Our dealers who fit out cocktail bars keep asking for a six-axis robot arm that makes the drink in front of the guests, with its own shaker on the end. It has to fill under a dispenser, close, shake, pour, and tip the shaker right upside down for rinsing, with nobody touching it. Plan on 300 a year. Dealers install and service it themselves, so it must come apart with ordinary tools.

It carries 10 kg at the flange, shaker included, with the load's centre up to 120 mm beyond the flange and 70 mm off its axis. Reach is 1.4 m from the base axis to the wrist. It must turn at least 150 degrees each way on its base, and no joint may be slower than 180 degrees a second. The shaker holds half a litre or more, fizzy mixers included, and whatever touches the drink comes off for washing. Keep the whole thing under 170 kg. It bolts to our riser: four M16 on a 270 mm square, with two 10 mm pins at (146, 100) and (-146, -100) mm from the centre. The tool flange is ISO 9409-1-40-4-M6, because dealers fit other tools too. Our cabinet supplies three-phase 220 V for the motors, plus 24 V. Bars switch off at night: the arm must hold still when power drops and know where it stands next morning. Drinks get spilt, so keep them out of the wiring.

Parts should cost about $9,000, so dealers can sell at around $25,000. We have lathes, machining centres, a paint booth and an assembly hall. Around us are moulders, sheet-metal and tube shops, welders, gear cutters, die casters, sand and investment foundries, forges, metal spinners, printing bureaus, board assemblers and the usual drive distributors.

---

**What 10 kg at full stretch asks**

The worst pose is the arm straight out and level. The load's centre then lies 580 + √(890² + 197²) = 1,490 mm from the shoulder, and 98 N there asks 146 N m. The arm's own mass beyond the shoulder, about 39 kg by estimate, adds some 250 N m, so axis 2 holds about 400 N m at rest. Axis 3 holds about 150 N m, of which the load is 98 × 0.91 = 89. At the wrist the load is √(200² + 70²) = 212 mm from axes 4 and 5, or 21 N m. Axis 6 sees 98 × 0.07 = 6.9 N m.

**Link lengths**

The shoulder stands 140 mm ahead of the base axis and 450 mm above the riser. The lower arm is 580 mm, the forearm 690 mm, and the forearm's axis lies 127 mm above the elbow's. Straight out, the wrist centre is at 140 + 580 + √(690² + 127²) = 1,422 mm.

**A lower arm on one side only**

A forked lower arm would hold the elbow from both sides, but needs a second set of bearings, bored in line, and more metal where the shoulder feels it. The cycloidal reducers of axes 1 to 3 already contain paired angular-contact bearings that take tilting loads. So the lower arm is one hollow casting on the reducers' faces, held by six M14 at the shoulder and six M10 at the elbow. That also leaves the other side free for motor 2.

Base and turret are ductile iron, because their mass sits over the riser. From the lower arm outward the castings are A356 aluminium. In iron the lower arm alone, some 6 kg in aluminium, would gain about 10 kg and add 28 N m, which takes axis 2 past its rating.

**Drives**

| Axis | Motor, ratio | At rest | Rated / peak | Speed |
|---|---|---|---|---|
| 1 | 1.8 kW, 103:1 | no gravity load | 470 / 1,225 N m | 220°/s |
| 2 | 1.8 kW, 121:1 | about 400 | 412 / 1,029 | 200 |
| 3 | 750 W, 121:1 | about 150 | 167 / 412 | 220 |
| 4 | 400 W, 50:1 | 21 | 44 / 127 | 410 |
| 5 | 150 W, 100:1 | 21 | 27 / 37 | 360 |
| 6 | 100 W, 50:1 | 6.9 | 7 / 23 | 610 |

The shoulder's ratio is boxed in. At 81:1 the motor gives 5.7 × 81 × 0.8 = 369 N m, which is too little. At 171:1 its 4,500 rpm limit gives 158°/s, which is too slow. At 121:1 it gives about 552 N m, and 200°/s needs 4,033 rpm.

Axis 1 has to swing about 52 kg m² by estimate. At 470 N m that is 9 rad/s², or full speed in about 0.43 s. At full stretch the load then passes the guests at 1.63 × 3.84 = 6.3 m/s. Axes 2, 3 and 5 swinging along add 1.49 × 3.49 + 0.91 × 3.84 + 0.21 × 6.28 = 10 m/s at right angles to that, some 12 in all, so before release a clear screen must enclose the arm's whole reach, with a door that stays locked until the drives are off and the arm stands still. It takes floor space in the bar.

Each of these six motors has a spring-applied brake and a multi-turn encoder. Two lithium cells in the base keep the encoders counting overnight, and are changed through a hatch in the connector plate.

**Getting thirteen leads and an air tube through a turning base**

A motor on the base axis would block the straight way up for the leads. Motor 1 therefore stands 92 mm behind it and drives a 70-tooth gear on a hollow reducer with a 22-tooth pinion. A sleeve of 34 mm bore carries the harness through the middle.

Torsion cable stands 360° a metre. A straight run for ±150° needs 0.42 m, and the sleeve is only 153 mm long. So the leads lie in a loose clock-spring coil in the base drum: 1.7 turns between 114 and 86 mm radius, about 1.07 m, on a sheet tray. That allows ±170°. Past it, a pin on the turret meets rubber buffers on the base. The pin stands the drive's peak torque, and bends and is replaced after a full-speed crash.

From the turret the leads for the outer axes and the tool climb outside the lower arm in a 42 mm conduit. It slides in two clamps and can be replaced without opening a joint.

**Wrist motors in the fork**

Motors 5 and 6 could sit in the elbow and drive through concentric shafts in reducer 4's 21 mm bore. Each shaft would need its own bearings and bevel gears, and every turn of axis 4 would also drive axes 5 and 6. With both motors in the forearm, that bore needs only one 20 mm tube for their leads. The price is 1.44 kg at about 0.51 m, or 7 N m on axis 3. A toothed belt under each belt cover reaches the wrist axis. One drives reducer 5; the other turns a cross shaft and a pair of mitre gears for axis 6. All four wrist pulleys are the same part.

**A shaker that shuts itself**

The cup is 82 mm inside and 107 mm deep, about 0.56 l to the brim. A hinged lid would drag its seal across the mouth. Instead a bought 24 V actuator lifts the lid 10 mm, which frees the 8.6 mm that its plug enters, and then swings it 105° aside. A relief valve opens at 0.1 bar, so fizz pushes with about 5,280 mm² × 0.01 MPa = 53 N against the actuator's 150 N. The actuator's screw locks itself when power drops. Cup and lid are stainless, and each comes off by one screw.

**Making 300 a year**

Sand casting suits the large hollow links: die-casting tools would not pay back at this number, and billets would mostly become chips. It asks for draft, walls of mostly 6 to 10 mm, and 3 mm of stock on machined faces. The belt covers are cast too; the other covers, the brackets and the box are laser-cut sheet with few bends. Shafts are turned, the two gears of axis 1 hobbed and case-hardened, and the cup spun. Motors, reducers, bearings, seals, belts and connectors are bought, mostly in standard sizes.

**Spills, assembly and service**

The turret's cable trough drains outside the base drum, the well round reducer 1 drains outward, and the deck over the wiring is closed.

Reducer 1 goes into the turret, the turret on to the base, then sleeve, harness bracket and tray from below. The shoulder's drive follows, then lower arm, elbow and forearm as groups built on the bench, then the last covers and the shaker. Pilots centre the joints and diamond pins clock most of them. Ground pins through reamed holes set each axis's zero. Service loops let the connector plate come out by a hand's width.

**Check against the brief**

- Payload, 10 kg: to be tested. By the sums above every axis holds it at rest within its rating, but axis 2 (about 400 of 412 N m, partly estimated) and axis 6 (6.9 of 7) have almost no margin. The test includes long holds at full stretch and the tilting load on the reducers' bearings.
- Reach: met, 1,422 mm against 1,400.
- Base turn: met, ±170° against 150°; how long the harness lasts at that twist is to be tested.
- Joint speed: within the motors' speed limits, 200°/s on the slowest, against 180. Motor torque falls above 3,000 rpm, so whether axis 2 keeps that speed while it lifts 10 kg at full stretch, and the time to reach speed, are to be tested.
- Fill, close, shake and pour: the lid opens and shuts by its actuator, and axis 6 tips past pouring; a whole round with nobody touching it is to be tested.
- Upside down: met, axis 6 turns 195° one way and 135° the other; the hose's slack at the ends is to be tested.
- Half a litre and washing: met, 0.56 l. Fizz: the lid's seal and valve are to be tested while shaking.
- Mass: 152 kg by estimate, without leads and grease, against 170; to be weighed.
- Riser, tool flange and supply: met, with holes for four M16 on a 270 mm square and for 10 mm pins at (146, 100) and (-146, -100); four M6 on a 40 mm circle with a 25 mm recess and a 6 mm pin hole; motors for 220 V, brakes and lid for 24 V. The encoders' 5 V comes from the motor drivers in the cabinet.
- Power loss: the cells keep the position and the lid locks itself; each brake's hold at full stretch is to be tested.
- Spills: to be tested, but first the covers of elbow and forearm and the connector plate must get gaskets, and the open window in the turret's front a cover; of the covers over wiring, only the battery hatch's has a gasket so far.
- In front of the guests: missed until the screen stands. How it bears a blow from the shaker at some 12 m/s, how its door's lock works with the drives, and how the glass gets out to the guest have still to be worked out.
- Ordinary tools: met for taking it apart into its links and drives, except for motors 2 and 3. At the wrist, stub axle and reducer 6 come out first. A 3 mm ball-ended key then reaches the screws of reducer 5 through the thin bearing's bore, leaning 2.2 mm in 38, or 3.3°, and the screws come out the same way. Reducer 4 is held to the drive shaft by a set screw deep in the elbow's nose. Without a way in to it, the shaft's glued bearing would have to come off first, so a plug in the nose opens above it, and the shaft stays where it is. The bearing over reducer 1 is glued into the turret, and keeps the reducer's input at its height. Case and carrier slide down off that input, which stays in the turret with the centre gear. Setting the zeros again takes ground pins and, for axis 6, a setting plate. They go with each arm in a box: three pins of 6 mm, three of 4 mm, and the plate, which sits on the tool flange's recess and dowel and guides its pin 38 mm behind the flange's face. Renewing a glued or pressed bearing is bench work. Motors 2 and 3 take their brakes along when unbolted, and there the need is missed: before release the arm needs a prop that first holds it against about 400 and 150 N m, and where that grips, and in which poses, has still to be worked out. Motors 4 to 6 take theirs along too, so the tool comes off before their screws or belts are loosened.
- Cost: not costed; quotes for all parts have to be added up against the $9,000 before release. Sand castings, standard drives, the one-sided arm and repeated pulleys serve it.

Weak spots I accept: the shaker's hose limits axis 6 and some combined wrist poses, where it has almost no slack. The harness may put about 60° of twist into 0.19 m at the sleeve, some 320° a metre, so the first one gets a marked line and a test. The stop pin's crash behaviour rests on a hand sum. Should it break, the arm sweeps on, so before release a pin must stop it from full speed at full stretch, with 10 kg aboard and no brake helping. Thick corners in the turret's gear housing and the elbow's side wall may be porous, so the first castings are X-rayed and the grease room leak-tested.

The changes needed before release are not in the model yet: it lacks the screen and its locked door, the prop, the covers' gaskets, the cover for the turret's window, and the setting plate with its ground pins, and still has the unproven stop pin.

design.py (build123d, millimetres) builds the pieces and their assembly, and ends with product, the parts list, where each made piece names the folder of its shop programs. Its other words: bodies: what moves as one, the first standing still; joins: how the copies of a body hold; joints: a tree, each at 0 in the pose drawn; stops: copies that meet at the end of a range; couples: gears, screws, belts and cables; cables: drawn only; order: each copy with the way it comes from, and how far; show: about six seconds of the product at work; stands: false if it is held, hung or bolted down; mounted: what a wall, door or bench holds; yearly: how many are made in a year; spec: the ratings, loads, sizes and flows of such a product; drives: what moves each axis; tools: tool points with their payload. Part 1 of 6:

FILE: design.py
"""Six-axis bartender arm, 10 kg payload and 1.4 m reach, with its cocktail shaker."""

from functools import cache
from math import acos, asin, atan2, ceil, copysign, cos, degrees, hypot, pi, radians, sin, sqrt, tan
from typing import NamedTuple

from build123d import *


# ---------------------------------------------------------------- axes and pose
SHOULDER_OUT, SHOULDER_UP = 140, 450
ARM_LENGTH, ELBOW_OFFSET, FOREARM_LENGTH, FLANGE_OUT = 580, 127, 690, 80
LEAN, DROOP, ROLL, PITCH_UP = 60, 7.5, 13, 8.5
SHAKER_TURN = (-195, 135)  # from the zero of axis 6, as far as the shaker's hose follows slack: past upside down one way, and past pouring the other

# ---------------------------------------------------------------- shop sizes
DRAFT, STOCK, LEAD_IN, SLIP, PRESS, REAMING = 1.2, 3, 0.5, 0.04, 0.02, 0.2
SHEET, COVER_SHEET = 2, 3
CORD, GROOVE = 2.5, (3.4, 2)  # the grease rooms' O-rings: a fifth squeezed, in grooves of this width and depth
THREAD_PITCH = {3: 0.5, 4: 0.7, 5: 0.8, 6: 1, 8: 1.25, 10: 1.5, 14: 2, 16: 1.5, 20: 1.5, 36: 1.5}
CLEARANCE = {3: 3.4, 4: 4.5, 5: 5.5, 6: 6.6, 8: 9, 10: 11, 14: 15.5}
CAP_HEAD = {3: (5.5, 2.5), 4: (7, 3), 5: (8.5, 4), 6: (10, 5), 8: (13, 6), 10: (16, 8), 14: (21, 12)}  # ISO 4762: head, key
BUTTON_HEAD = {3: (5.7, 1.65, 2), 4: (7.6, 2.2, 2.5), 5: (9.5, 2.75, 3), 6: (10.5, 3.3, 4)}  # ISO 7380: head, height, key
SUNK_HEAD = {3: (6.72, 2)}  # ISO 10642: head, key
DRILL_POINT, JIG_POINT, SEAT_SLOPE, SHAFT_SLOPE = 140, 118, 30, 20  # the last two: lead-ins for shaft seals, DIN 3760
DRAIN_D, WEEP = 8, (12, 4)  # the drains of the turret's trough and the base's well, and the notches in the foot
DOWEL_SIZES = {"Large dowel": (8, 20), "Middle dowel": (6, 12), "Small dowel": (3, 8)}  # diamond locating pins
DOWEL_LANDS, DOWEL_FLANK = {8: 1.4, 6: 1, 3: 1}, 30  # the width of a pin's two lands by its diameter, and the angle of its flanks
ZERO_PIN, SMALL_ZERO_PIN, ZERO_DEPTH, SMALL_ZERO_DEPTH = 6, 4, 10, 6  # the homing pins of axes 1 to 3 and 4 to 6, and how far they enter
POST_L, POST_STUD, SEAT_BOSS_D = 30, 8, 12  # the posts of the lead clips, and the bosses under them and the earth lugs


# ---------------------------------------------------------------- bought drives, to their catalogue sizes
class Motor(NamedTuple):
    """AC servo motor: z = 0 is its flange, the shaft points to +z, the sockets to +y."""

    side: float
    corner: float
    flange: float
    pilot: float
    pilot_h: float
    circle: float
    screw: int
    stator: float
    brake: float
    length: float
    shaft: float
    shaft_l: float
    key: float  # 0: a flat
    end_screw: int = 0
    shoulder: float = 0  # behind the shaft's end


class Cycloid(NamedTuple):
    """Cycloidal reducer: z = 0 is the seat of its case flange, the carrier's face looks to +z."""

    flange: float
    flange_t: float
    spigot: float
    spigot_h: float
    body: float
    length: float
    carrier: float
    reach: float
    bore: float
    pinion: float
    cranks: int


class Wave(NamedTuple):
    """Strain-wave unit with a cross-roller bearing and an input shaft: z as for Cycloid."""

    flange: float
    flange_z: tuple
    front: float
    front_z: float
    rear: float
    rear_z: float
    output: float
    reach: float
    shaft: float
    shaft_z: float


class Pulley(NamedTuple):
    """HTD 5M pulley: its teeth run from z = 0, the flange and then the nose lie behind. Nose and hub: diameter and length."""

    teeth: int
    width: float
    bore: float
    flange: float
    nose: tuple
    hub: tuple = ()


MOTOR_130 = Motor(130, 165, 12, 110, 5, 145, 8, 112, 141, 196, 22, 57, 6, 6, 28)
MOTOR_80 = Motor(80, 102, 8, 70, 3, 90, 5, 72, 100, 124, 19, 35, 6, 5)
MOTOR_60 = Motor(60, 80, 7, 50, 3, 70, 4, 68, 96, 120, 14, 30, 0)
MOTOR_40 = Motor(40, 54, 5, 30, 2.5, 46, 3, 52, 80, 100, 8, 25, 0)
MOTOR_40_LONG = MOTOR_40._replace(stator=64, brake=92, length=112)
RIB_PITCH, TIE_ROD_D, TIE_ROD_AT, MOTOR_NOTCH, CAP_SIDE = 10, 7, (44, 59), 40, 94
POWER_SOCKET, ENCODER_SOCKET, SOCKET_D, ENCODER_SOCKET_D, SOCKET_H = (-20, 65, -100), (20, 47, -168), 20, 17, 14  # neither plug fits the other's socket
PLUG_L, PLUG_UP, LEAD_BLOCK = 36, 27, (9, 8, 14)
REDUCER_1 = Cycloid(222, 22, 182, 16, 182, 50, 150, 56, 57, 56, 3)  # size 50C
REDUCER_2 = Cycloid(190, 24, 160, 15, 160, 47, 135, 52, 26, 20, 2)  # size 40E
REDUCER_3 = Cycloid(145, 22, 124, 12, 122, 40, 105, 45, 22, 16, 2)  # size 20E
MAIN_BEARING, CARRIER_PILOT = (8, 10), 3  # section of the reducers' two angular-contact bearings
CASE_2_HOLE, CASE_2_HOLE_AT, CASE_6_HOLE_D = (4, 3), (257, 4), 2.5  # the small hole in reducer 2's rim, with its angle and height; those between the screws of reducer 6
R4_OUTPUT, R4_BODY, R4_SPIGOT, R4_LENGTH, R4_INPUT, R4_BORE, R4_STUB = 106, 84, 50, 46, 30, 21, 38  # hollow size 25
REDUCER_5 = Wave(62, (-5, 0), 50, 7, 46, -7, 44, 20, 8, -28)  # flat size 17
REDUCER_6 = Wave(70, (0, 6), 54, 16, 48, -17, 44, 19, 6, -40)  # size 14
RATIO_1, RATIO_2, RATIO_3, RATIO_4, RATIO_5, RATIO_6 = 32.5, 121, 121, 50, 100, 50
RING_BORES = (92, 45)  # O-rings round the bore of carrier 1, and round those of carriers 2 and 3 and the sleeve
BEARING_6704, BEARING_6805, BEARING_6806, BEARING_6810, BEARING_688 = (20, 27, 4), (25, 37, 7), (30, 42, 7), (50, 65, 7), (8, 16, 5)
SLEEVE_SEAL, PINION_SEAL, SEAL_2, SEAL_3, SEAL_4 = (40, 52, 7), (50, 65, 8), (40, 58, 8), (32, 47, 7), (106, 118, 7)
SEAL_5, SEAL_6, WRIST_RINGS = (25, 40, 5), (8, 14, 4), (34, 52)  # the last: O-rings on the faces of reducers 5 and 6

# ---------------------------------------------------------------- base
FOOT, FOOT_T, FOOT_HOLES, FOOT_HOLE_D = 320, 20, 270, 18  # for M16
FOOT_DOWELS_AT, FOOT_DOWEL_D = (146, 100), 10  # two holes that locate the robot on its riser
DRUM_R, DRUM_TOP, BASE_WALL, SIDE_PAD = 157, 156, 8, (318, 132, 150)
DECK_UNDER, DECK_TOP, DECK_BOSS = 88, 104, 172
WELL_DRAIN_Z, WELL_DRAIN_ANGLES, WELL_DRAIN_L, ZERO_1_AT = 103, (45, 135), 22, (149, -55.5)
REAR_BOX_W, REAR_BOX_H, REAR_FACE, REAR_WINDOW, REAR_MID = 200, 128, 252, (164, 84), 64
BASE_PLATE, BASE_PLATE_T, BASE_AIR_AT, EARTH_STUD_AT, EARTH_SCREW_AT = (190, 112), 5, (16, 33), (-14, 33), (50, 80)  # the last: radius and angle
HARNESS_SOCKET, SOCKET_FIXING, SOCKET_CUT_OUT, HARNESS_SOCKET_X = (43, 93, 29), (32, 83), (35, 60), 62  # size 10B
BATTERY_BOARD, BOARD_T, BOARD_INSET, BOARD_HOLE_D, STANDOFF_H = (78, 64), 1.6, 4, 3.2, 10
BATTERY_RISE, BATTERY_STANDOFF_H, HATCH, HATCH_COVER, HATCH_SCREWS = 7, 18, (62, 44), (71, 64), (44, 54)  # the cells face the hatch in the base plate
HATCH_R, HATCH_GASKET_T, HATCH_GAP = (2, 4), 1.5, 1.2  # the corners of hatch and cover; the gasket is a fifth squeezed
CELL_Y, HOLDER_PEG, PEG_D = (-9, 9), (23.25, 6), 2.6  # AA cell holders
PLUG_ROW_Y, PLUG_ROW_PITCH, FEED_PLUG_X, BOARD_PLUG_H = 24, 9, 33, 9  # the brakes' plugs above, the encoders' below, a feed at each side
EARTH_BAR, EARTH_BAR_Z, EARTH_BAR_SCREWS, EARTH_WAYS, EARTH_WAY_PITCH = (78, 6.5, 9), 88, 68, 9, 6.5
SLEEVE_D, SLEEVE_BORE, SLEEVE_FLANGE, SLEEVE_TOP = 40, 34, (70, 5), 236
HARNESS_BRACKET, HARNESS_SCREW_Y, HARNESS_SCREWS, HARNESS_Z = (22, 84, 98), 190, 28, 50  # foot, width and drop
TRAY_TOP, TRAY_GAP = 6, 2.5  # the floor under the leads' coil; the gap round its rim drains it, and passes no lead
TRAY_EAR_R, TRAY_EAR_ANGLES, TRAY_POCKET_W, TRAY_PLAY = 158, (30, 150, 240, 300), 20, 0.6  # its ears lie in pockets under the foot
BASE_STOP_W, BASE_STOP_Y, BASE_STOP_TOP, BASE_BUFFER_AT = 32, (177, 234), 184, (196, 172)
GALLERY_Z, GALLERY_END, SUMP = 95.5, 40, (86, 2)  # the grease's way in under reducer 1

# ---------------------------------------------------------------- turret
DISC_R, DISC_UNDER, DISC_TOP, TURRET_FLOOR, TURRET_WALL = 172, 160, 188, 193, 8
TUB_R, TUB_BAND, TUB_TOP, TUB_RIM, RAMP_Y, RAMP_ANGLE, RAMP_END = 217, 234, 272, 22, 35, 16, -66
TUB_RIM_T = 10  # under the shelf cover: little more than the wall that feeds it
BARREL_R, NECK_X, BUTTRESS_X, BUTTRESS_Y, BUTTRESS_TOP = 97, (-46, 70), 84, -110, 345
REDUCER_2_X, MOTOR_2_X = -37, 42
WINDOW_X, WINDOW_Z = (-26, 36), (296, 386)
EYE_AT, EYE_R, EYE_T = (-98, 552), 32, 14
PIN_R, PIN_L, PIN_NECK, PIN_WAIST, PIN_BLEND = 190, 67, 16, 12, 4
PIN_LEDGE_Z, PIN_LEDGE_BLEND, PIN_LEDGE = 205, 12, [(204, 21, -170), (226, 20, -181.5), (237, 13, -187), (247, 3, -191.5)]  # its sections: height, radius, and the y of the wall behind; deep enough for the pin's root
PIN_COLLAR, PIN_STUD_D, PIN_STUD, PIN_RELIEF = (30, 5), 20, 15, (17.8, 3, 1)  # sunk in the ledge; the relief's diameter, length and radius
TROUGH_DRAIN_R, TROUGH_DRAIN_ANGLES, DISC_BOSS_D, ZERO_2_GUIDE = 160, (45, 130, 170), 18, 30  # the drains drip outside the base
OUTLET_AT, OUTLET_BOSS_D = (206, 214), 20  # the grease's way out over reducer 1
GEAR_MODULE, GEAR_TEETH, PINION_TEETH, BACKLASH = 2, 70, 22, 0.12
GEAR_Z, GEAR_W, GEAR_WEB, GEAR_ROOM_TOP, MOTOR_1_Z = 188, 18, 10, 212, 245
PINION_ROOM_Z = 189  # the floor of the grease room round the pinion, over two screws of reducer 1
GEAR_BEARING_GAP = 0.3  # the outer ring slips into its bore, stops so far short of the shoulder, and is set with retaining compound
GEAR_BEARING_RELIEF = (60, 1)  # diameter and depth: the shoulder lies over the outer ring only
MOTOR_1_Y = GEAR_MODULE * (GEAR_TEETH + PINION_TEETH) / 2
PINION_W, PINION_NECK, PINION_HUB_Z, PINION_L, PINION_Z = 20, 38, 37, 52.5, 187
PINION_CAP, CAP_RING, CAP_WASHER, CAP_POCKET = (39, 5), 30, (6.7, 10, 1), (46, 175)  # the cap shuts the keyway; the last: diameter and floor
FITTING_AT, FITTING_THREAD, FITTING_D, FITTING_L, LOCK_NUT_H, CONDUIT_D = (-152, -22), 36, 50, 34, 6, 42
FITTING_PLATE = [(-199, 32, 3), (-189, -63, 3), (-87, -63, 3), (-87, 32, 3)]
LEAD_HOLE_D, MOTOR_1_LEADS, MOTOR_2_LEADS, LEAD_PAIR = 24, (94, 80), (-58, 316), (-4, 5)

# ---------------------------------------------------------------- lower arm: z runs along it, from the shoulder
ARM_PARTING, ARM_WALL, ARM_WAIST_R = -117.5, 7, 2140
HUB_R, HUB_FACE, HUB_FLOOR, HUB_POCKET_R = (74, 58), (-86, -112), (-117, -136), (65, 50)
HUB_FACING_D = (2 * HUB_R[0] + 2, REDUCER_3.body + 4)  # the second also clears the turning case of reducer 3
ARM_OUTER = [(-128, -90), (-128, -4, 40), (-151, 34, 30), (-171, 552, 20), (-153, 588, 30), (-153, 650)]  # x, z, radius
ARM_INNER = [(-112, 650), (-112, 522, 20), (-103, 505, 20), (-91, 110, 100), (-91, -90)]
ACCESS_Z, ACCESS_D, ACCESS_X, OVAL_Z, OVAL = (43, 548), (78, 60), (-150.5, -170), 322, (100, 36)
BRACKET_Z, BRACKET_X, BRACKET_SCREWS = (222, 400), (-168, -179), 60
BRACKET_T, BRACKET_RISE, BRACKET_WEB, BRACKET_W, CLAMP_OUT = 3, 27, 24, 64, 42
CLAMP, CLAMP_SCREWS = (56, 62, 20), 52
WASHERS = [(14.5, 25.5, 4), (10.5, 19.5, 3)]  # hardened, under the screws of shoulder and elbow
HUB_DOWELS = [(-30, 11), (34, -8)]
HUB_OUTLETS, HUB_SUMP = (9, -8), (38, 2)  # the grease's way out, and the pocket in which it gathers
EDGE_BAND_X, EDGE_BAND_Y, EDGE_BAND_Z, EDGE_RIB_X, EDGE_RIB_Z = (-158, -104), (-51, -41), (393, 490), -86, (450, 469)
STOP_BLOCK, STOP_CHAMFER, STOP_PAD, BUFFER = (30, 35, 24), 4, (38, 39), (30, 20, 5)
STOP_SPIGOT, STOP_SCREWS, STOP_COUNTERBORE = (28, 10), 16, 9  # the spigot takes the blow, the screws only hold the block down
STOP_PADS = [(-89, -41, 112, 15), (-89, 41, 112, 180), (-101, -34, 492, -21)]  # x, y, z, and the turn by which the block strikes face-on

# ---------------------------------------------------------------- elbow housing: from axis 3, the forearm points to -y
ELBOW_X, ELBOW_R, ELBOW_FRONT, ELBOW_TOP, ELBOW_CORNER, ELBOW_WALL = (-68, 110), 76, -130, 168, 26, 7
REDUCER_3_X, ADAPTER_X, MOTOR_3_X, SIDE_FACE, ELBOW_REAR = -70, -40, -16, 112, 79
ADAPTER_FLANGE, ADAPTER_BODY, ADAPTER_WALL = 10, 104, 14
NOSE_R, NOSE_END, REDUCER_4_Y, MOTOR_4_Y, MOTOR_4_AT = 63.5, -298, -256, 30, (60, 102)
ELBOW_FITTING, LUG_R, LUG_X, LUG_ANGLES = (-24, 124), (76, 98), -96, [(16, 60), (104, 125)]
LUG_POCKET_R, LUG_POCKET_ANGLES, LUG_POCKET_DEPTH = (82, 92), (32, 54), 8
SMALL_BOSSES, SMALL_BOSS_X = [(-94, 153), (-116, 153)], -77
SOCKET_FACE, SOCKET_PLATE, SOCKET_MID, TOOL_SOCKET_X, AIR_PORT_X = -149, (102, 50), (26, 27), -24, 26
BOX, BOX_MID, BOX_Z, BOX_LID_H, BOX_SHEET, BOX_POSTS = (192, 100, 54), (27, -70), 193, 14, 1.5, (110, 70)
HOSE_D, HOSE_AT, BOX_LEAD_X, BOX_LEAD_D = 16, (-69, 29.5), 84, 10
BOX_CLIPS, CLIP_STANDOFF = [(-54, -20, 0), (-48, 13.5, 90)], (7.1, 20)  # x, y and turn of the clips that grip hose and lead
LID_BOARD, LID_PLUG_X = (70, 50), 28
MOTOR_4_PLATE, PLATE_T, BEARING_4_Y, BEARING_4_FLOAT = (64, 92), 5, 24, 1  # the bearing's outer ring slides in its H7 bore
SHAFT_4_D, SHAFT_4_BORE, SHAFT_4_SOCKET, SHAFT_4_Y = 32, 22, (42, 20), (-238, 54)
GUARD_D, GUARD_WALL, GUARD_Y, GUARD_SEAT_Y = 38, 1.5, (-90, 22), 10
TUBE_D, TUBE_WALL, TUBE_Y = 20, 1, (-326, 56)
TUBE_GROUND = TUBE_D - SLIP
CONNECTORS_AT, CONNECTOR, PLUG_PITCH = [(20.5, 59), (20.5, 74)], (26, 12, 22), 13  # for the wrist's power and encoder leads
ELBOW_POST_AT, ELBOW_EARTH_AT = (-13, 94), [(-36, 108), (-36, 142)]
BELT_PITCH, BELT_T, GROOVE_R, GROOVE_DEPTH, GROOVE_FLARE, TOOTH_TIP_R = 5, 1.7, 1.6, 2.2, 6, 0.5  # HTD 5M
BELT_4_Y, WRIST_BELT_X = 41.5, 57.5
SHAFT_PULLEY = Pulley(28, 13, BEARING_6806[0], 7, (33.5, 3.5))  # a nose bears on a bearing's inner ring
MOTOR_PULLEY = Pulley(28, 13, MOTOR_60.shaft, 1.5, (18, 2), (30, 6))
WRIST_PULLEY = Pulley(20, 10, MOTOR_40.shaft, 1.5, (10.5, 1.5), (18, 5))

# ---------------------------------------------------------------- forearm: y as on the elbow, the origin on axis 4
FORE_FLANGE_R, FORE_FLANGE_Y, FORE_NECK_R, FORE_RIB = 60, (-299.5, -311), 30, (14, 41.5)
FORE_REAR, FORK_ROOT, FORK_RIDGE, FORE_HALF, FORE_HIGH, CHEEK_R, GAP_HALF = -424, -585, -609, 54, 44, 39, 37
MOTOR_ROOM_Y, MOTOR_ROOM_HIGH, MOTOR_ROOM_R, WRIST_SEAT_X, MOTOR_SEAT_X, MOTOR_WEB = (-580, -434), 34, 10, 44, 46, 8
MOTOR_5_Y, MOTOR_6_Y = -477.5, -540  # for belts of 525 and 400; the long motor 5 lies behind belt 6
WRIST_PLATE, WRIST_PLATE_SCREWS, BELT_TRAVEL = (72, 56), (56, 44), 4  # the screws stand outside the belt's strands
FORE_SEATS, FORE_POST_Z, FORE_EARTH_Z = (35, -446), 12, -5
ZERO_4_R, ZERO_5_R, ZERO_6_Y = 47.5, 35.2, -42
COVER_H, COVER_WALL, COVER_FLANGE, COVER_STEP, NOTCH_D = 24, 4, 4, 1.2, 6
COVER_SCREWS = [(-446, 39), (-510, 39.5), (-577, 38.5), (-638, 36.5), (-711, 28.4)]
CLIP_AT = (-12, -482)

# ---------------------------------------------------------------- wrist and shaker: from the wrist centre
WRIST_R, WRIST_HALF, WRIST_NOSE_R, WRIST_BLEND, REDUCER_6_Y = 37, 35.5, 35, 5, -48
WRIST_BORE, WRIST_WEB = 34, 6
BEVEL_TEETH, BEVEL_BORE, BEVEL_BACK, BEVEL_SET = 20, 6, 19, 15  # module 1
AXLE_BEARINGS, INPUT_5_BEARINGS = (20.5, 49.5), (-10.5, 0.5)
TOOL_FLANGE_D, TOOL_CIRCLE, TOOL_RECESS, TOOL_DOWEL = 50, 40, (25, 8), 6  # ISO 9409-1-40-4-M6
ADAPTER_NECK, ADAPTER_D, ADAPTER_T = 28, 56, 8
SHAKER_BACK, BACK_T, SHAKER_Z, SHAKER_R, CUP_Y, DECK_T, SKIN = -154, 8, (-65, 55), 49, -250, 6, 1
CUP_D, CUP_H, CUP_FLANGE, CUP_BOSS = 84, 107, 101, (6, 8)  # the lip stands free over the shroud's edge, and cuts off the drink
CUP_GASKET, CUP_GAP, SHAKER_DRAINS, SHAKER_DRAIN_D = (86, 97, 1.5), 1, [(-30, 70), (30, 70), (0, -38)], 6
VENT_AT, VENT_HEAD = (0, 24, 16.5), (8, 3)
LID_R, LID_GAP, LID_RIM, LID_H, LID_TOP_R = 47, 0.4, 8, 25, 16
LID_PLUG, LID_RING, LID_GROOVE_Z = (81, 9), (77, 3), (-6.6, -2.6)  # the ring is squeezed by a sixth in the cup's mouth
LID_ARM, ROD_Y, ROD_D, ROD_END, ROD_BACK, LID_LIFT, LID_SWING = (14, 85, 13), -187, 12, 10, 11, 10, 105
ACTUATOR, GLAND_AT, SHROUD_SCREW_Y = (30, 92, 16), (-33, -6), -208

# ---------------------------------------------------------------- leads: diameter and place in the bundle, for power and for signals
LEADS = {
    1: [(8, 10, 5), (6, 4, 11)],
    2: [(8, 10, -5), (6, 4, -12)],
    3: [(6, -4, -12), (5, -10, -8)],
    4: [(5, -12, -2), (4.5, -11, 4)],
    5: [(4.5, -5, 7), (4.5, 1, 4)],
    6: [(4.5, -5, 1), (4.5, 2, -1.5)],
    "tool": [(4, 1, -6.5), (5, -4.5, -5)],
}
CONDUIT_LEADS = {key: [(d, 0.85 * (u + 3), 0.85 * (v + 3)) for d, u, v in LEADS[key]] for key in (3, 4, 5, 6, "tool")}
WRIST_BUNDLE_D, LID_LEAD_D, PAIR_D = 12, 5, 2.5
LOOP_R, LOOP_X, LOOP_Z = 26, 58, 48  # the leads' service loops behind the base plate, and where they leave the sockets
COIL_R, COIL_START, COIL_STEP, COIL_STEPS = (114, 86), 72, 51, 12  # the clock-spring coil of axis 1 runs inward and clockwise, 1.7 turns from this angle
COIL_ENTRY, COIL_EXIT = (15, 13), [(-58, 43, 20), (-24, 37, -40)]  # its height over the tray and its slope at the start; x, y and heading on its way to the sleeve

X, Y, Z = Vector(1, 0, 0), Vector(0, 1, 0), Vector(0, 0, 1)


# ================================================================ frames, patterns and features
def seat(at, out, x=None):
    """A place whose z axis is out. On a face across x its own x runs along y, on the others along x."""
    return Plane(at, x or (Y if abs(out.X) > 0.9 else X), out).location


def polar(r, angle):
    return r * cos(radians(angle)), r * sin(radians(angle))


def ring(circle, count, start=0):
    return [polar(circle / 2, start + 360 * k / count) for k in range(count)]


def corners(w, h):
    return [(sx * w / 2, sy * h / 2) for sx, sy in ((1, 1), (-1, 1), (-1, -1), (1, -1))]


def clusters(circle, spread):
    """A cycloidal carrier's two groups of three screws, between its crankshafts."""
    return [polar(circle / 2, side + step) for side in (90, 270) for step in (-spread, 0, spread)]


def tidy(vector):
    return Vector(*(round(v, 6) for v in vector))


class Holes(NamedTuple):
    """Equal holes: their mouths, and the way out of the metal. Kinds: through, blind, flat, reamed, reamed home, reamed through, tapped, tapped through."""

    at: list
    out: Vector
    d: float
    depth: float
    kind: str = "through"
    point: float = DRILL_POINT

    @property
    def drill(self):
        return self.d - THREAD_PITCH[self.d] if "tapped" in self.kind else round(self.d - REAMING, 1) if "reamed" in self.kind else self.d

    @property
    def drilled(self):
        return self.depth + 2 * THREAD_PITCH[self.d] if self.kind == "tapped" else self.depth + 1 if self.kind == "reamed" else self.depth

    def section(self):
        r, core = self.d / 2, self.drill / 2
        if "through" in self.kind:
            return [(0, 0.1), (r, 0.1), (r, -self.depth), (0, -self.depth)]
        if self.kind == "flat":
            return [(0, 0), (r, 0), (r, -self.depth), (0, -self.depth)]
        step = [(r, -self.depth), (core, -self.depth)] if core < r else []
        return [(0, 0), (r, 0), *step, (core, -self.drilled), (0, -self.drilled - core / tan(radians(self.point / 2)))]

    def threads(self):
        return [{"male": False, "d": self.d, "pitch": THREAD_PITCH[self.d], "from": list(p), "to": list(Vector(p) - self.out * self.depth)} for p in self.at]


class Bore(NamedTuple):
    """A stepped bore from a face: (diameter, depth) from the mouth inward. Each step has a lead-in, at the slope to the axis."""

    at: tuple
    out: Vector
    steps: list
    lead: float = LEAD_IN
    slope: float = 45

    def section(self):
        points, top = [(0, 0)], 0
        for d, depth in self.steps:
            points += [(d / 2 + self.lead, -top), (d / 2, -top - self.lead / tan(radians(self.slope)))] if self.lead else [(d / 2, -top)]
            points.append((d / 2, -depth))
            top = depth
        return [*points, (0, -top)]


class Groove(NamedTuple):
    """The groove of an O-ring in a face."""

    at: tuple
    out: Vector
    bore: float

    @property
    def radius(self):
        return (self.bore + CORD) / 2

    def section(self):
        wide, deep = GROOVE
        return [(self.radius + side * wide / 2, z) for side, z in ((-1, 0), (1, 0), (1, -deep), (-1, -deep))]

    def ring_place(self):
        return seat(self.at, self.out) * Pos(0, 0, CORD / 2 - GROOVE[1])


def spigot_groove(bore, z):
    """The line of an O-ring's groove round a spigot for this bore."""
    wide, deep = GROOVE
    return [(bore / 2 - sunk, z + side * wide / 2) for sunk, side in ((0, -1), (deep, -1), (deep, 1), (0, 1))]


class Screws(NamedTuple):
    """Screws on the face where two pieces meet; the face's z points to their heads. Holes come in the frame of the piece that asks."""

    face: Location
    points: list
    d: int
    length: float
    grip: float
    norm: str = "ISO4762"
    washer: float = 0

    def holes(self, frame, z, d, depth, kind, side=1):
        face = frame.inverse() * self.face
        return Holes([tidy((face * Pos(*p, z)).position) for p in self.points], tidy(Plane(face).z_dir * side), d, depth, kind)

    def tapped(self, frame=Location(), through=0):
        if through:
            return self.holes(frame, 0, self.d, through, "tapped through")
        return self.holes(frame, 0, self.d, ceil(self.length - self.grip - self.washer + 1.5 * THREAD_PITCH[self.d]), "tapped")

    def clear(self, frame=Location(), side=1):
        return self.holes(frame, self.grip if side > 0 else 0, CLEARANCE[self.d], self.grip, "through", side)

    def counterbore(self, frame, depth):
        return self.holes(frame, self.grip + depth, {3: 6, 4: 8, 5: 10, 8: 14}[self.d], depth, "flat")

    def places(self):
        return [self.face * Pos(*p, self.grip + self.washer) for p in self.points]


class Dowel(NamedTuple):
    """A diamond pin that clocks a piloted joint. It is pressed into the holder, which lies on the face's +z side, and slips into the other piece."""

    name: str
    holder: str
    face: Location
    point: tuple

    def hole(self, frame, side, d, depth, through):
        face = frame.inverse() * self.face
        return Holes([tidy((face * Pos(*self.point)).position)], tidy(Plane(face).z_dir * side), d, through or depth, "reamed through" if through else "reamed")

    def tight(self, frame=Location(), through=0):
        d, length = DOWEL_SIZES[self.name]
        return self.hole(frame, -1, d - PRESS, length / 2, through)

    def slip(self, frame, through=0):
        d, length = DOWEL_SIZES[self.name]
        return self.hole(frame, 1, d, length / 2 + 1, through)

    def place(self):
        """A keyed punch sets it with its lands square to the line to the joint's axis."""
        return self.face * Pos(*self.point, -DOWEL_SIZES[self.name][1] / 2) * Rot(0, 0, degrees(atan2(self.point[1], self.point[0])))


def outline(points):
    """A face through (x, y) or (x, y, corner radius)."""
    with BuildSketch() as sketch:
        Polygon(*(p[:2] for p in points), align=None)
        for x, y, r in (p for p in points if len(p) == 3):
            fillet(sketch.vertices().sort_by_distance((x, y, 0))[0], r)
    return sketch.sketch.face()


def wrap(circles):
    """The face that a string takes counter-clockwise round circles (x, y, r)."""
    ways = [atan2(b[1] - a[1], b[0] - a[0]) - acos((a[2] - b[2]) / hypot(b[0] - a[0], b[1] - a[1])) for a, b in zip(circles, circles[1:] + circles[:1])]
    on = lambda c, way: (c[0] + c[2] * cos(way), c[1] + c[2] * sin(way))
    with BuildSketch() as sketch:
        with BuildLine():
            for k, circle in enumerate(circles):
                turn = (ways[k] - ways[k - 1]) % (2 * pi)
                ThreePointArc(on(circle, ways[k - 1]), on(circle, ways[k - 1] + turn / 2), on(circle, ways[k]))
                Line(on(circle, ways[k]), on(circles[(k + 1) % len(circles)], ways[k]))
        make_face()
    return sketch.sketch.face()


def rounded(x0, x1, y0, y1, r):
    return outline([(x0, y0, r), (x1, y0, r), (x1, y1, r), (x0, y1, r)])


def prism(face, plane, start, end):
    """A face of the plane, drawn from start to end along its normal."""
    return Solid.extrude(plane.offset(start) * face, plane.z_dir * (end - start))


def drafted(face, plane, start, end, edge=0, draft=DRAFT):
    """The same with draft both ways from the plane, which is the parting, and with rounded end edges: one radius, or one for each end."""
    with BuildPart() as body:
        for reach in (start, end):
            if reach:
                way = plane.z_dir * (1 if reach > 0 else -1)
                laid = plane * face
                extrude(laid if laid.normal_at().dot(way) > 0 else -laid, abs(reach), taper=draft)
        for k, reach, radius in zip((0, -1), (start, end), edge if isinstance(edge, tuple) else (edge, edge)):
            if reach and radius:
                fillet(body.faces().filter_by(plane).sort_by(Axis(plane.origin, plane.z_dir))[k].edges(), radius)
    return body.part.solid()


def blended(body, boss, radius, where=lambda middle: True):
    """Two bodies as one, with a cast radius in the crease between them."""
    both = body + boss
    return both.solid().fillet(radius, [e for e in new_edges(body, boss, combined=both) if where(e @ 0.5)])


def turned(section, at=(0, 0, 0), way=Z):
    """A solid of revolution from (radius, height) or (radius, height, corner radius)."""
    return Solid.revolve(Plane.XZ * outline(section), 360, Axis.Z).moved(seat(at, way))


def rod(d, start, end, at=(0, 0, 0), way=Z):
    return Solid.make_cylinder(d / 2, abs(end - start), Plane(seat(Vector(at) + way * min(start, end), way)))


def block(x0, x1, y0, y1, z0, z1):
    return Solid.make_box(x1 - x0, y1 - y0, z1 - z0, Plane((x0, y0, z0)))


def stepped(outer, inner=(), lead=LEAD_IN):
    """A lathe section from rows (diameter, from, to) along the axis, with a chamfer on each proud corner."""

    def side(rows, sign):
        points = []
        for k, (d, z0, z1) in enumerate(rows):
            for z, into, other in ((z0, 1, k - 1), (z1, -1, k + 1)):
                proud = not 0 <= other < len(rows) or sign * (d - rows[other][0]) > 4 * lead
                corner = [(d / 2 - sign * lead, z), (d / 2, z + into * lead)] if proud and d and lead else [(d / 2, z)]
                points += corner[::into]
        return points

    return side(outer, 1) + side(inner or [(0, outer[0][1], outer[-1][2])], -1)[::-1]


def coned(section, d, z, deep):
    """The section with a long cone in place of the chamfer where a diameter ends at z, over which a seal's lip slides on."""
    k = min((k for k, (r, _) in enumerate(section) if r == d / 2), key=lambda k: abs(section[k][1] - z))
    into, points = 1 if section[k][1] > z else -1, list(section)
    points[k - into], points[k] = (d / 2 - deep, z), (d / 2, z + into * round(deep / tan(radians(SHAFT_SLOPE)), 1))
    return points


def cut(*features):
    """Takes holes and bores out of the part that is being built."""
    tools = []
    for feature in features:
        tool = turned(feature.section())
        tools += [tool.moved(seat(p, feature.out)) for p in (feature.at if isinstance(feature, Holes) else [feature.at])]
    add(tools, mode=Mode.SUBTRACT)


class Bend(NamedTuple):
    """A fold on a line of the flat; what lies left of the line turns up by the angle."""

    start: tuple
    end: tuple
    angle: float
    radius: float
    thickness: float

    @property
    def k(self):
        return 0.38 if self.radius <= self.thickness else 0.43 if self.radius <= 3 * self.thickness else 0.5

    @property
    def allowance(self):
        return radians(abs(self.angle)) * (self.radius + self.k * self.thickness)


def setback(angle, radius, thickness):
    """From the middle of a bend in the flat to the corner where its two outer faces would meet."""
    return (radius + thickness) * tan(radians(abs(angle) / 2)) - Bend((), (), angle, radius, thickness).allowance / 2


def bend_axis(bend):
    along = (Vector(bend.end) - Vector(bend.start)).normalized()
    left = Z.cross(along)
    centre = Vector(bend.start) - left * bend.allowance / 2 + Z * (bend.thickness + bend.radius if bend.angle > 0 else -bend.radius)
    return centre, along, left


def swung(bend):
    """Takes a place on the flat beyond a bend to where it lies once bent."""
    centre, along, left = bend_axis(bend)
    return Pos(centre) * Location((0, 0, 0), along, bend.angle) * Pos(-centre - left * bend.allowance)


def folded(blank, thickness, bends):
    """A flat blank, bent along its lines, the outermost first."""
    sheet = prism(blank, Plane.XY, 0, thickness)
    for bend in bends:
        centre, along, left = bend_axis(bend)
        root = Plane((centre.X, centre.Y, 0), along, Z)
        zone = block(-1000, 1000, 0, bend.allowance, -0.1, thickness + 0.1).moved(root.location)
        strip = (sheet & zone).solid()
        body, leg = sorted((sheet - zone).solids(), key=lambda s: (s.center() - centre).dot(left))
        arc = Solid.revolve(strip.faces().sort_by(Axis(centre, left))[0], abs(bend.angle), Axis(centre, along * (1 if bend.angle > 0 else -1)))
        sheet = body.fuse(arc, leg.moved(swung(bend)), tol=0.01).clean().solid()
    return sheet


def pierced(face, *holes):
    """A flat face with (diameter, points) cut out of it."""
    with BuildSketch() as sketch:
        add(face)
        for d, points in holes:
            with Locations(*(tuple(p)[:2] for p in points)):
                Circle(d / 2, mode=Mode.SUBTRACT)
    return sketch.sketch.face()


def grown(face, by):
    return Face(face.outer_wire().offset_2d(by))


def along_rim(face, count, start=0.0):
    """Points at even steps round a face."""
    return [(round(p.X), round(p.Y)) for p in (face.outer_wire().position_at((start + k / count) % 1) for k in range(count))]


def gear_outline(module, teeth):
    """Involute teeth of 20 degrees, one of them on +x."""
    pitch = module * teeth / 2
    base, tip, root = pitch * cos(radians(20)), pitch + module, pitch - 1.25 * module
    involute = lambda r: degrees(tan(acos(base / max(r, base))) - acos(base / max(r, base)))
    half = lambda r: degrees((pi * module / 2 - BACKLASH) / 2 / pitch) + involute(pitch) - involute(r)
    foot = max(base, root + 0.3 * module)
    heel = half(foot) + degrees(0.2 * module / root)
    with BuildLine() as tooth:
        for s in (-1, 1):
            Line(polar(root, s * heel), polar(foot, s * half(foot)))
            ThreePointArc(*(polar(r, s * half(r)) for r in (foot, pitch, tip)))
        RadiusArc(polar(tip, -half(tip)), polar(tip, half(tip)), -tip)
        RadiusArc(polar(root, heel), polar(root, 360 / teeth - heel), -root)
    return Face(Wire([edge.rotate(Axis.Z, 360 * k / teeth) for k in range(teeth) for edge in tooth.edges()]))


# ================================================================ where the links and units stand
SHOULDER = Pos(0, -SHOULDER_OUT, SHOULDER_UP)
ARM = SHOULDER * Rot(-LEAN, 0, 0)
ELBOW = ARM * Pos(0, 0, ARM_LENGTH) * Rot(LEAN + DROOP, 0, 0)
AXIS_4 = ELBOW * Pos(0, 0, ELBOW_OFFSET)
FOREARM = AXIS_4 * Rot(0, -ROLL, 0)
FORK = FOREARM * Pos(0, -FOREARM_LENGTH, 0)
WRIST = FORK * Rot(-PITCH_UP, 0, 0)
TOOL = WRIST * Rot(0, ROLL, 0)
FLIP = Rot(180, 0, 0)
ACROSS_Y = Plane.XZ  # x and z, its normal points to -y

AT_REDUCER_1 = seat((0, 0, DISC_UNDER), -Z)

AT_REDUCER_2 = SHOULDER * seat((REDUCER_2_X, 0, 0), -X)
AT_CARRIER_2 = ARM * seat((REDUCER_2_X, 0, 0), -X)
AT_REDUCER_3 = ELBOW * seat((REDUCER_3_X, 0, 0), -X)
AT_CARRIER_3 = ARM * seat((REDUCER_3_X, 0, ARM_LENGTH), -X)
AT_REDUCER_4 = AXIS_4 * seat((0, REDUCER_4_Y, 0), -Y)
AT_OUTPUT_4 = FOREARM * seat((0, REDUCER_4_Y, 0), -Y)
AT_REDUCER_5 = FORK * seat((WRIST_SEAT_X, 0, 0), -X)
AT_OUTPUT_5 = WRIST * seat((WRIST_SEAT_X, 0, 0), -X)
AT_REDUCER_6 = WRIST * seat((0, REDUCER_6_Y, 0), -Y)
AT_OUTPUT_6 = TOOL * seat((0, REDUCER_6_Y, 0), -Y)
AT_MOTOR_1 = seat((0, MOTOR_1_Y, MOTOR_1_Z), -Z, Y)
AT_MOTOR_2 = SHOULDER * seat((MOTOR_2_X, 0, 0), -X, Z)
AT_MOTOR_3 = ELBOW * seat((MOTOR_3_X, 0, 0), -X, -Z)
AT_MOTOR_4 = ELBOW * seat((MOTOR_4_AT[0], MOTOR_4_Y, MOTOR_4_AT[1]), Y)
AT_MOTOR_5 = FOREARM * seat((MOTOR_SEAT_X, MOTOR_5_Y, 0), X)
AT_MOTOR_6 = FOREARM * seat((-MOTOR_SEAT_X, MOTOR_6_Y, 0), -X, -Y)
AT_GEAR = Pos(0, 0, GEAR_Z) * Rot(0, 0, 90)
AT_PINION = Pos(0, MOTOR_1_Y, PINION_Z) * Rot(0, 0, 180)
AT_PINION_CAP = AT_PINION * FLIP
AT_SLEEVE = Pos(0, 0, DECK_UNDER)
AT_TRAY = Pos(0, 0, TRAY_TOP - SHEET)
AT_HARNESS_BRACKET = seat((0, HARNESS_SCREW_Y, REAR_BOX_H - BASE_WALL), -Z, -Y)
HARNESS_WEB_Y = HARNESS_SCREW_Y - HARNESS_BRACKET[0] + BRACKET_T
AT_CABLE_CLAMP, AT_EARTH_BAR = seat((0, HARNESS_WEB_Y, HARNESS_Z), -Y), seat((0, HARNESS_WEB_Y, EARTH_BAR_Z), Y)
AT_BASE_PLATE = seat((0, REAR_FACE, REAR_MID), Y)
AT_HATCH = AT_BASE_PLATE * Pos(0, -BATTERY_RISE, BASE_PLATE_T)
AT_BATTERY_BOARD, AT_BATTERY_COVER = AT_HATCH * FLIP * Pos(0, 0, BATTERY_STANDOFF_H), AT_HATCH * Pos(0, 0, HATCH_GAP)
AT_SHELF = Pos(0, 0, TUB_TOP)
SHELF_BEND = Bend((0, RAMP_Y), (-TUB_R, RAMP_Y), -RAMP_ANGLE, SHEET, SHEET)
AT_RAMP = AT_SHELF * swung(SHELF_BEND)
AT_BRACKETS = [ARM * seat((x, 0, z), -X, way) for x, z, way in zip(BRACKET_X, BRACKET_Z, (-Z, Z))]
AT_CLAMPS = [at * Pos(CLAMP_OUT, 0, BRACKET_RISE) for at in AT_BRACKETS]
ON_PADS = [seat(p, X) * Rot(0, 0, turn) for *p, turn in STOP_PADS]
AT_STOPS = [ARM * pad for pad in ON_PADS]
AT_ADAPTER = ELBOW * seat((ADAPTER_X, 0, 0), -X)
AT_SIDE_COVER = ELBOW * seat((SIDE_FACE, 0, 0), X)
AT_REAR_COVER = ELBOW * seat((0, ELBOW_REAR + COVER_SHEET, 0), -Y)
AT_SOCKET_PLATE = ELBOW * seat((SOCKET_MID[0], SOCKET_FACE, SOCKET_MID[1]), -Y)
AT_CONNECTORS = [ELBOW * seat((x, MOTOR_4_Y + STOCK, z), Y) for x, z in CONNECTORS_AT]
AT_POSTS = [ELBOW * seat((ELBOW_POST_AT[0], MOTOR_4_Y + STOCK, ELBOW_POST_AT[1]), Y, -X), FOREARM * seat((*FORE_SEATS, FORE_POST_Z), -X, -Z)]
AT_LEAD_CLIPS = [at * Pos(0, 0, POST_L) for at in AT_POSTS]
AT_EARTH_SEATS = [
    seat((*polar(*EARTH_SCREW_AT), DECK_UNDER), -Z, Vector(polar(*EARTH_SCREW_AT))),
    *(ELBOW * seat((x, MOTOR_4_Y + STOCK + 1, z), Y, -Z) for x, z in ELBOW_EARTH_AT),
    FOREARM * seat((*FORE_SEATS, FORE_EARTH_Z), -X, -Z),
]
AT_BOX = ELBOW * Pos(*BOX_MID, BOX_Z)
AT_LID_BOARD = AT_BOX * Pos(0, 0, STANDOFF_H)
AT_BOX_CLIPS = [AT_BOX * Pos(x, y, CLIP_STANDOFF[1]) * Rot(0, 0, turn) for x, y, turn in BOX_CLIPS]
AT_COVERS = [FOREARM * seat((side * FORE_HALF, 0, 0), X * side) for side in (1, -1)]
AT_AXLE = FORK * seat((0, 0, 0), -X)
AT_TOOL = TOOL * seat((0, -FLANGE_OUT, 0), -Y)
AT_BACK_PLATE = TOOL * seat((0, SHAKER_BACK, 0), -Y)
AT_TOP_PLATE, AT_BOTTOM_PLATE = (TOOL * Pos(0, CUP_Y, z) for z in (SHAKER_Z[1] - DECK_T, SHAKER_Z[0]))
AT_LID = TOOL * Pos(0, CUP_Y, SHAKER_Z[1] + CUP_GAP + SKIN + LID_GAP)
AT_LID_ARM = AT_LID * Pos(0, 0, LID_H)
AT_ACTUATOR = AT_TOP_PLATE * Pos(0, ROD_Y - CUP_Y, 0)

# ================================================================ screws
SIDE_OPENING = outline([(46, -44, 14), (46, 46, 14), (-108, 46, 10), (-108, -4, 10), (-64, -44, 10)])
REAR_OPENING = outline([(-46, 52, 12), (94, 52, 10), (94, 150, 10), (44, 150, 10), (22, 172, 20), (-22, 172, 20), (-46, 148, 20)])
COVER_LAP = 10


def motor_screws(motor, at, length):
    return Screws(at * FLIP, ring(motor.circle, 4, 45), motor.screw, length, motor.flange)


def set_screw(at, radius, d, length, tip):
    """A set screw that comes in from +x of its place, through a hub of that radius, on to a flat or key at tip."""
    return Screws(at * seat((radius, 0, 0), X), [(0, 0)], d, length, tip + length - radius, "ISO4026")


def pulley_d(pulley):
    return round(pulley.teeth * BELT_PITCH / pi - 1.14, 1)


def flange_d(pulley):
    return round(pulley_d(pulley)) + 5


def flat_at(shaft):
    return shaft / 2 - 0.5


def key_top(motor):
    return motor.shaft / 2 + 2.5


def pulley_at(frame, start, pulley, outward):
    """A pulley whose teeth run from start along the frame's z, with its flange on the inner or the outer side."""
    return frame * Pos(0, 0, start + pulley.width) * FLIP if outward else frame * Pos(0, 0, start)


def pulley_screw(at, pulley, d, length):
    """The set screw stands beside the belt's track: in the hub, or in the flange where that is thick."""
    across, z = (pulley.hub[0], pulley.width + pulley.hub[1] / 2) if pulley.hub else (flange_d(pulley), -pulley.flange / 2)
    return set_screw(at * Pos(0, 0, z), across / 2, d, length, flat_at(pulley.bore))


AT_SHAFT_4 = AXIS_4 * seat((0, 0, 0), Y, Z)
AT_INPUT_4, AT_INPUT_5 = AT_REDUCER_4 * Rot(0, 0, 90), AT_REDUCER_5 * Rot(0, 0, -90)
AT_CROSS_BEVEL, AT_INPUT_BEVEL = WRIST * seat((0, 0, 0), -X, Z), WRIST * seat((0, 0, 0), -Y)
AT_PULLEYS_4 = [pulley_at(AT_SHAFT_4, BELT_4_Y, SHAFT_PULLEY, False), pulley_at(AT_MOTOR_4, BELT_4_Y - MOTOR_4_Y, MOTOR_PULLEY, True)]
AT_WRIST_PULLEYS = [
    pulley_at(AT_MOTOR_5, WRIST_BELT_X - MOTOR_SEAT_X, WRIST_PULLEY, True),
    pulley_at(AT_INPUT_5 * FLIP, WRIST_BELT_X - WRIST_SEAT_X, WRIST_PULLEY, False),
    pulley_at(AT_MOTOR_6, WRIST_BELT_X - MOTOR_SEAT_X, WRIST_PULLEY, True),
    pulley_at(AT_CROSS_BEVEL, WRIST_BELT_X, WRIST_PULLEY, False),
]
AT_TURRET_FITTING, AT_ELBOW_FITTING = AT_RAMP * Pos(*FITTING_AT, 2 * SHEET), ELBOW * seat((REDUCER_3_X, *ELBOW_FITTING), -X)
AT_CLIP = FOREARM * Pos(*CLIP_AT, FORE_HIGH + 1) * Rot(0, 0, -15)
SHELF_SCREWS = [polar(TUB_R - TUB_RIM / 2, a) for a in (38, 72, 106, 140)]
RAMP_SCREWS, FITTING_PLATE_SCREWS = [(-206, 16), (-205, -14), (-203, -33), (-196, -54)], [(-96, -54), (-96, 14)]
PLATE_SIDE = SHAKER_BACK - BACK_T - CUP_Y
LUG_T, SOCKET_FLANGE = 0.8, 4
STOP_SOCKET = STOP_SPIGOT[1] + 0.5
AT_WRIST_PORTS = [WRIST * seat(X * -10 + way * (WRIST_R - 0.5), way) for way in (Y, -Z)]
AT_OUTLETS = [seat((0, *OUTLET_AT), Y), *(ARM * seat((HUB_FLOOR[k] - 2, 0, k * ARM_LENGTH + HUB_OUTLETS[k]), -X) for k in (0, 1))]

SCREWS = {
    "Base screw": [Screws(seat((0, 0, DECK_TOP), -Z), ring(112, 9, 20), 10, 35, DECK_TOP - DECK_UNDER)],
    "Sleeve screw": [Screws(AT_SLEEVE * FLIP, ring(60, 4, 45), 4, 12, SLEEVE_FLANGE[1])],
    "Harness screw": [Screws(AT_HARNESS_BRACKET, [(0, HARNESS_SCREWS / 2), (0, -HARNESS_SCREWS / 2)], 5, 12, BRACKET_T)],
    "Tray screw, thread lock": [Screws(seat((0, 0, TRAY_TOP), -Z), [polar(TRAY_EAR_R, -a) for a in TRAY_EAR_ANGLES], 4, 10, SHEET, "ISO7380")],
    "Earth screw": [Screws(at, [(0, 0)], 5, 8, LUG_T) for at in AT_EARTH_SEATS],
    "Earth bar screw": [Screws(AT_EARTH_BAR, ring(EARTH_BAR_SCREWS, 2), 4, 12, EARTH_BAR[2])],
    "Base plate screw": [Screws(AT_BASE_PLATE, corners(178, 100) + [(0, 50), (0, -50)], 5, 12, BASE_PLATE_T, "ISO7380")],
    "Battery cover screw": [Screws(AT_HATCH, corners(*HATCH_SCREWS), 4, 8, HATCH_GAP + SHEET, "ISO7380")],
    "Socket screw": [Screws(AT_BASE_PLATE * Pos(side * HARNESS_SOCKET_X, 0, BASE_PLATE_T), corners(*SOCKET_FIXING), 4, 8, SOCKET_FLANGE) for side in (1, -1)],
    "Board screw": [Screws(at, corners(w - 2 * BOARD_INSET, h - 2 * BOARD_INSET), 3, 6, BOARD_T) for at, (w, h) in ((AT_BATTERY_BOARD, BATTERY_BOARD), (AT_LID_BOARD, LID_BOARD))],
    "Reducer 1 screw": [Screws(AT_REDUCER_1, ring(204, 8, 22.5), 10, 40, REDUCER_1.flange_t)],
    "Gear screw": [Screws(AT_GEAR, ring(72, 6), 5, 16, GEAR_WEB)],
    "Pinion screw": [Screws(AT_PINION_CAP, [(0, 0)], MOTOR_130.end_screw, 20, PINION_CAP[1], "ISO7380", CAP_WASHER[2])],
    "Large motor screw": [motor_screws(MOTOR_130, at, 25) for at in (AT_MOTOR_1, AT_MOTOR_2)],
    "Shelf screw": [Screws(at, points, 5, 10, grip, "ISO7380") for at, points, grip in ((AT_SHELF, SHELF_SCREWS, SHEET), (AT_RAMP, RAMP_SCREWS, SHEET), (AT_RAMP, FITTING_PLATE_SCREWS, 2 * SHEET))],
    "Reducer 2 screw": [Screws(AT_REDUCER_2, ring(175, 16, 11.25), 8, 40, REDUCER_2.flange_t)],
    "Input 2 screw": [Screws(AT_MOTOR_2 * Pos(0, 0, MOTOR_130.shaft_l), [(0, 0)], MOTOR_130.end_screw, 50, 36)],
    "Shoulder screw": [Screws(AT_CARRIER_2 * Pos(0, 0, REDUCER_2.reach), clusters(100, 30), 14, 50, HUB_FACE[0] - CARRIER_PILOT - HUB_FLOOR[0], washer=WASHERS[0][2])],
    "Elbow screw": [Screws(AT_CARRIER_3 * Pos(0, 0, REDUCER_3.reach), clusters(70, 33), 10, 40, HUB_FACE[1] - CARRIER_PILOT - HUB_FLOOR[1], washer=WASHERS[1][2])],
    "Stop screw": [Screws(at * Pos(0, 0, -STOP_SOCKET), [(0, STOP_SCREWS / 2), (0, -STOP_SCREWS / 2)], 8, 40, STOP_SOCKET + STOP_BLOCK[2] - STOP_COUNTERBORE) for at in AT_STOPS],
    "Bracket screw": [Screws(at, [(0, BRACKET_SCREWS / 2), (0, -BRACKET_SCREWS / 2)], 5, 12, BRACKET_T, "ISO7380") for at in AT_BRACKETS],
    "Clamp screw": [Screws(at, [(0, CLAMP_SCREWS / 2), (0, -CLAMP_SCREWS / 2)], 4, 55, 47) for at in AT_CLAMPS],
    "Adapter screw": [Screws(AT_ADAPTER, ring(114, 6, 0), 4, 12, 5)],
    "Reducer 3 screw": [Screws(AT_REDUCER_3, ring(135, 16, 11.25), 6, 35, REDUCER_3.flange_t)],
    "Motor 3 screw": [motor_screws(MOTOR_80, AT_MOTOR_3, 16)],
    "Input 3 screw": [Screws(AT_MOTOR_3 * Pos(0, 0, MOTOR_80.shaft_l), [(0, 0)], MOTOR_80.end_screw, 40, 30)],
    "Reducer 4 screw": [Screws(AT_REDUCER_4, ring(68, 8, 22.5), 5, 45, 35)],
    "Shaft set screw": [set_screw(AT_SHAFT_4 * Pos(0, 0, SHAFT_4_Y[0] + SHAFT_4_SOCKET[1] / 2), SHAFT_4_SOCKET[0] / 2, 5, 6, flat_at(R4_INPUT))],
    "Motor 4 screw": [motor_screws(MOTOR_60, AT_MOTOR_4, 12)],
    "Motor plate screw": [Screws(AT_MOTOR_4, corners(44, 78), 4, 12, PLATE_T), *(Screws(at, corners(*WRIST_PLATE_SCREWS), 4, 12, PLATE_T) for at in (AT_MOTOR_5, AT_MOTOR_6))],
    "Pulley set screw": [pulley_screw(at, pulley, 4, 8) for at, pulley in zip(AT_PULLEYS_4, (SHAFT_PULLEY, MOTOR_PULLEY))],
    "Wrist set screw": [pulley_screw(at, WRIST_PULLEY, 3, 5) for at in AT_WRIST_PULLEYS],
    # Over the set screws of shaft pulley and drive shaft; by the second, reducer 4 comes off and leaves the shaft in its bearings
    "Access plug": [
        Screws(AT_SHAFT_4 * seat((r, 0, y), X), [(0, 0)], 8, 8, 0, "ISO4026")
        for r, y in ((NOSE_R + 0.5, BELT_4_Y - SHAFT_PULLEY.flange / 2), (NOSE_R, SHAFT_4_Y[0] + SHAFT_4_SOCKET[1] / 2))
    ],
    "Connector screw": [Screws(at, [(0, 0)], 4, 10, 2) for at in AT_CONNECTORS],
    "Lead clip screw": [Screws(at, [(0, 0)], 4, 8, 1.5) for at in AT_LEAD_CLIPS + AT_BOX_CLIPS],
    "Elbow cover screw": [
        Screws(AT_SIDE_COVER, along_rim(grown(SIDE_OPENING, COVER_LAP / 2), 7), 4, 10, COVER_SHEET, "ISO7380"),
        Screws(AT_REAR_COVER * Pos(0, 0, COVER_SHEET) * FLIP, [(x, -z) for x, z in along_rim(grown(REAR_OPENING, COVER_LAP / 2), 7)], 4, 10, COVER_SHEET, "ISO7380"),
        Screws(AT_SOCKET_PLATE, corners(SOCKET_PLATE[0] - 10, SOCKET_PLATE[1] - 10), 4, 10, COVER_SHEET, "ISO7380"),
    ],
    "Tool socket screw": [Screws(AT_SOCKET_PLATE * Pos(TOOL_SOCKET_X, -3, COVER_SHEET), corners(21, 21), 3, 5, 2)],
    "Box screw": [Screws(AT_BOX * Pos(0, 0, BOX[2]), corners(*BOX_POSTS), 4, 8, BOX_SHEET, "ISO7380")],
    "Forearm screw": [Screws(AT_OUTPUT_4 * Pos(0, 0, R4_LENGTH), ring(94, 14), 5, 20, REDUCER_4_Y - R4_LENGTH - FORE_FLANGE_Y[1])],
    "Zero plug": [Screws(AT_OUTPUT_4 * Pos(0, 0, REDUCER_4_Y - FORE_FLANGE_Y[1]), [polar(ZERO_4_R, 180 / 14)], 6, 8, 0, "ISO4026")],
    "Wrist motor screw": [motor_screws(MOTOR_40, at, 10) for at in (AT_MOTOR_5, AT_MOTOR_6)],
    "Cheek screw": [Screws(FORK * seat((side * WRIST_SEAT_X, 0, 0), X * side), ring(56, 8, 22.5), 3, 12, 5) for side in (1, -1)],
    "Wrist screw": [Screws(AT_OUTPUT_5 * Pos(0, 0, REDUCER_5.reach), ring(26, 8), 4, 12, WRIST_WEB)],
    "Grease plug": [Screws(at, [(0, 0)], 6, 8, 0, "ISO4026") for at in AT_WRIST_PORTS + AT_OUTLETS],
    "Reducer 6 screw": [Screws(AT_REDUCER_6, ring(63, 8, 22.5), 3, 12, REDUCER_6.flange_z[1])],
    "Bevel set screw": [set_screw(at * Pos(0, 0, BEVEL_SET), 8, 3, 5, flat_at(BEVEL_BORE)) for at in (AT_CROSS_BEVEL, AT_INPUT_BEVEL)],
    "Cover screw": [Screws(at, [(y, side * z) for y, z in COVER_SCREWS for side in (1, -1)], 3, 10, COVER_FLANGE) for at in AT_COVERS],
    "Clip screw": [Screws(AT_CLIP, [(0, 0)], 5, 8, 1.5, "ISO7380")],
    "Flange screw": [Screws(AT_OUTPUT_6 * Pos(0, 0, REDUCER_6.reach), ring(17, 6), 4, 12, 5)],
    "Tool screw": [Screws(AT_TOOL, ring(TOOL_CIRCLE, 4, 45), 6, 16, ADAPTER_T)],
    "Back plate screw": [Screws(AT_BACK_PLATE * Pos(0, 0, 2), ring(18, 4, 45), 5, 16, BACK_T - 2)],
    "Frame screw": [Screws(at * seat((0, PLATE_SIDE, DECK_T / 2), Y), [(x, 0) for x in (-38, -22, 22, 38)], 3, 16, BACK_T) for at in (AT_TOP_PLATE, AT_BOTTOM_PLATE)],
    "Shroud screw": [Screws(at * seat((side * SHAKER_R, SHROUD_SCREW_Y - CUP_Y, DECK_T / 2), X * side), [(0, 0)], 3, 6, SKIN, "ISO7380") for at in (AT_TOP_PLATE, AT_BOTTOM_PLATE) for side in (1, -1)],
    "Actuator screw": [Screws(AT_ACTUATOR, corners(22, 22), 3, 12, DECK_T, "ISO10642")],
    "Cup screw": [Screws(AT_BOTTOM_PLATE * Pos(0, 0, DECK_T) * FLIP, [(0, 0)], 4, 12, DECK_T, "ISO7380")],
    "Lid screw": [Screws(AT_LID_ARM, [(0, 0)], 5, 12, 7)],
    "Rod set screw": [set_screw(AT_LID_ARM * Pos(0, ROD_Y - CUP_Y, LID_ARM[2] / 2) * Rot(0, 0, 90), ROD_BACK, 5, 6, flat_at(ROD_END))],
}


def screws(name, k=0):
    return SCREWS[name][k]


def nipple_holes(at, radius, angles, depth):
    """Radial M6 grease ports round the z axis of a place."""
    return [Screws(at * Rot(0, 0, a) * seat((radius, 0, 0), X), [(0, 0)], 6, depth, 0) for a in angles]


# Grease goes in by a nipple on one side of each cycloidal reducer, and drives the old out at a plug on the other side.
GREASE_1 = Screws(seat((DRUM_R, 0, GALLERY_Z), X), [(0, 0)], 10, 8, 0)
GREASE_2 = nipple_holes(SHOULDER * seat((-12, 0, 0), X), BARREL_R, (67.5, 22.5), 21)
GREASE_3 = nipple_holes(ELBOW * seat((-54, 0, 0), X), ELBOW_R - 1, (292.5,), 14)
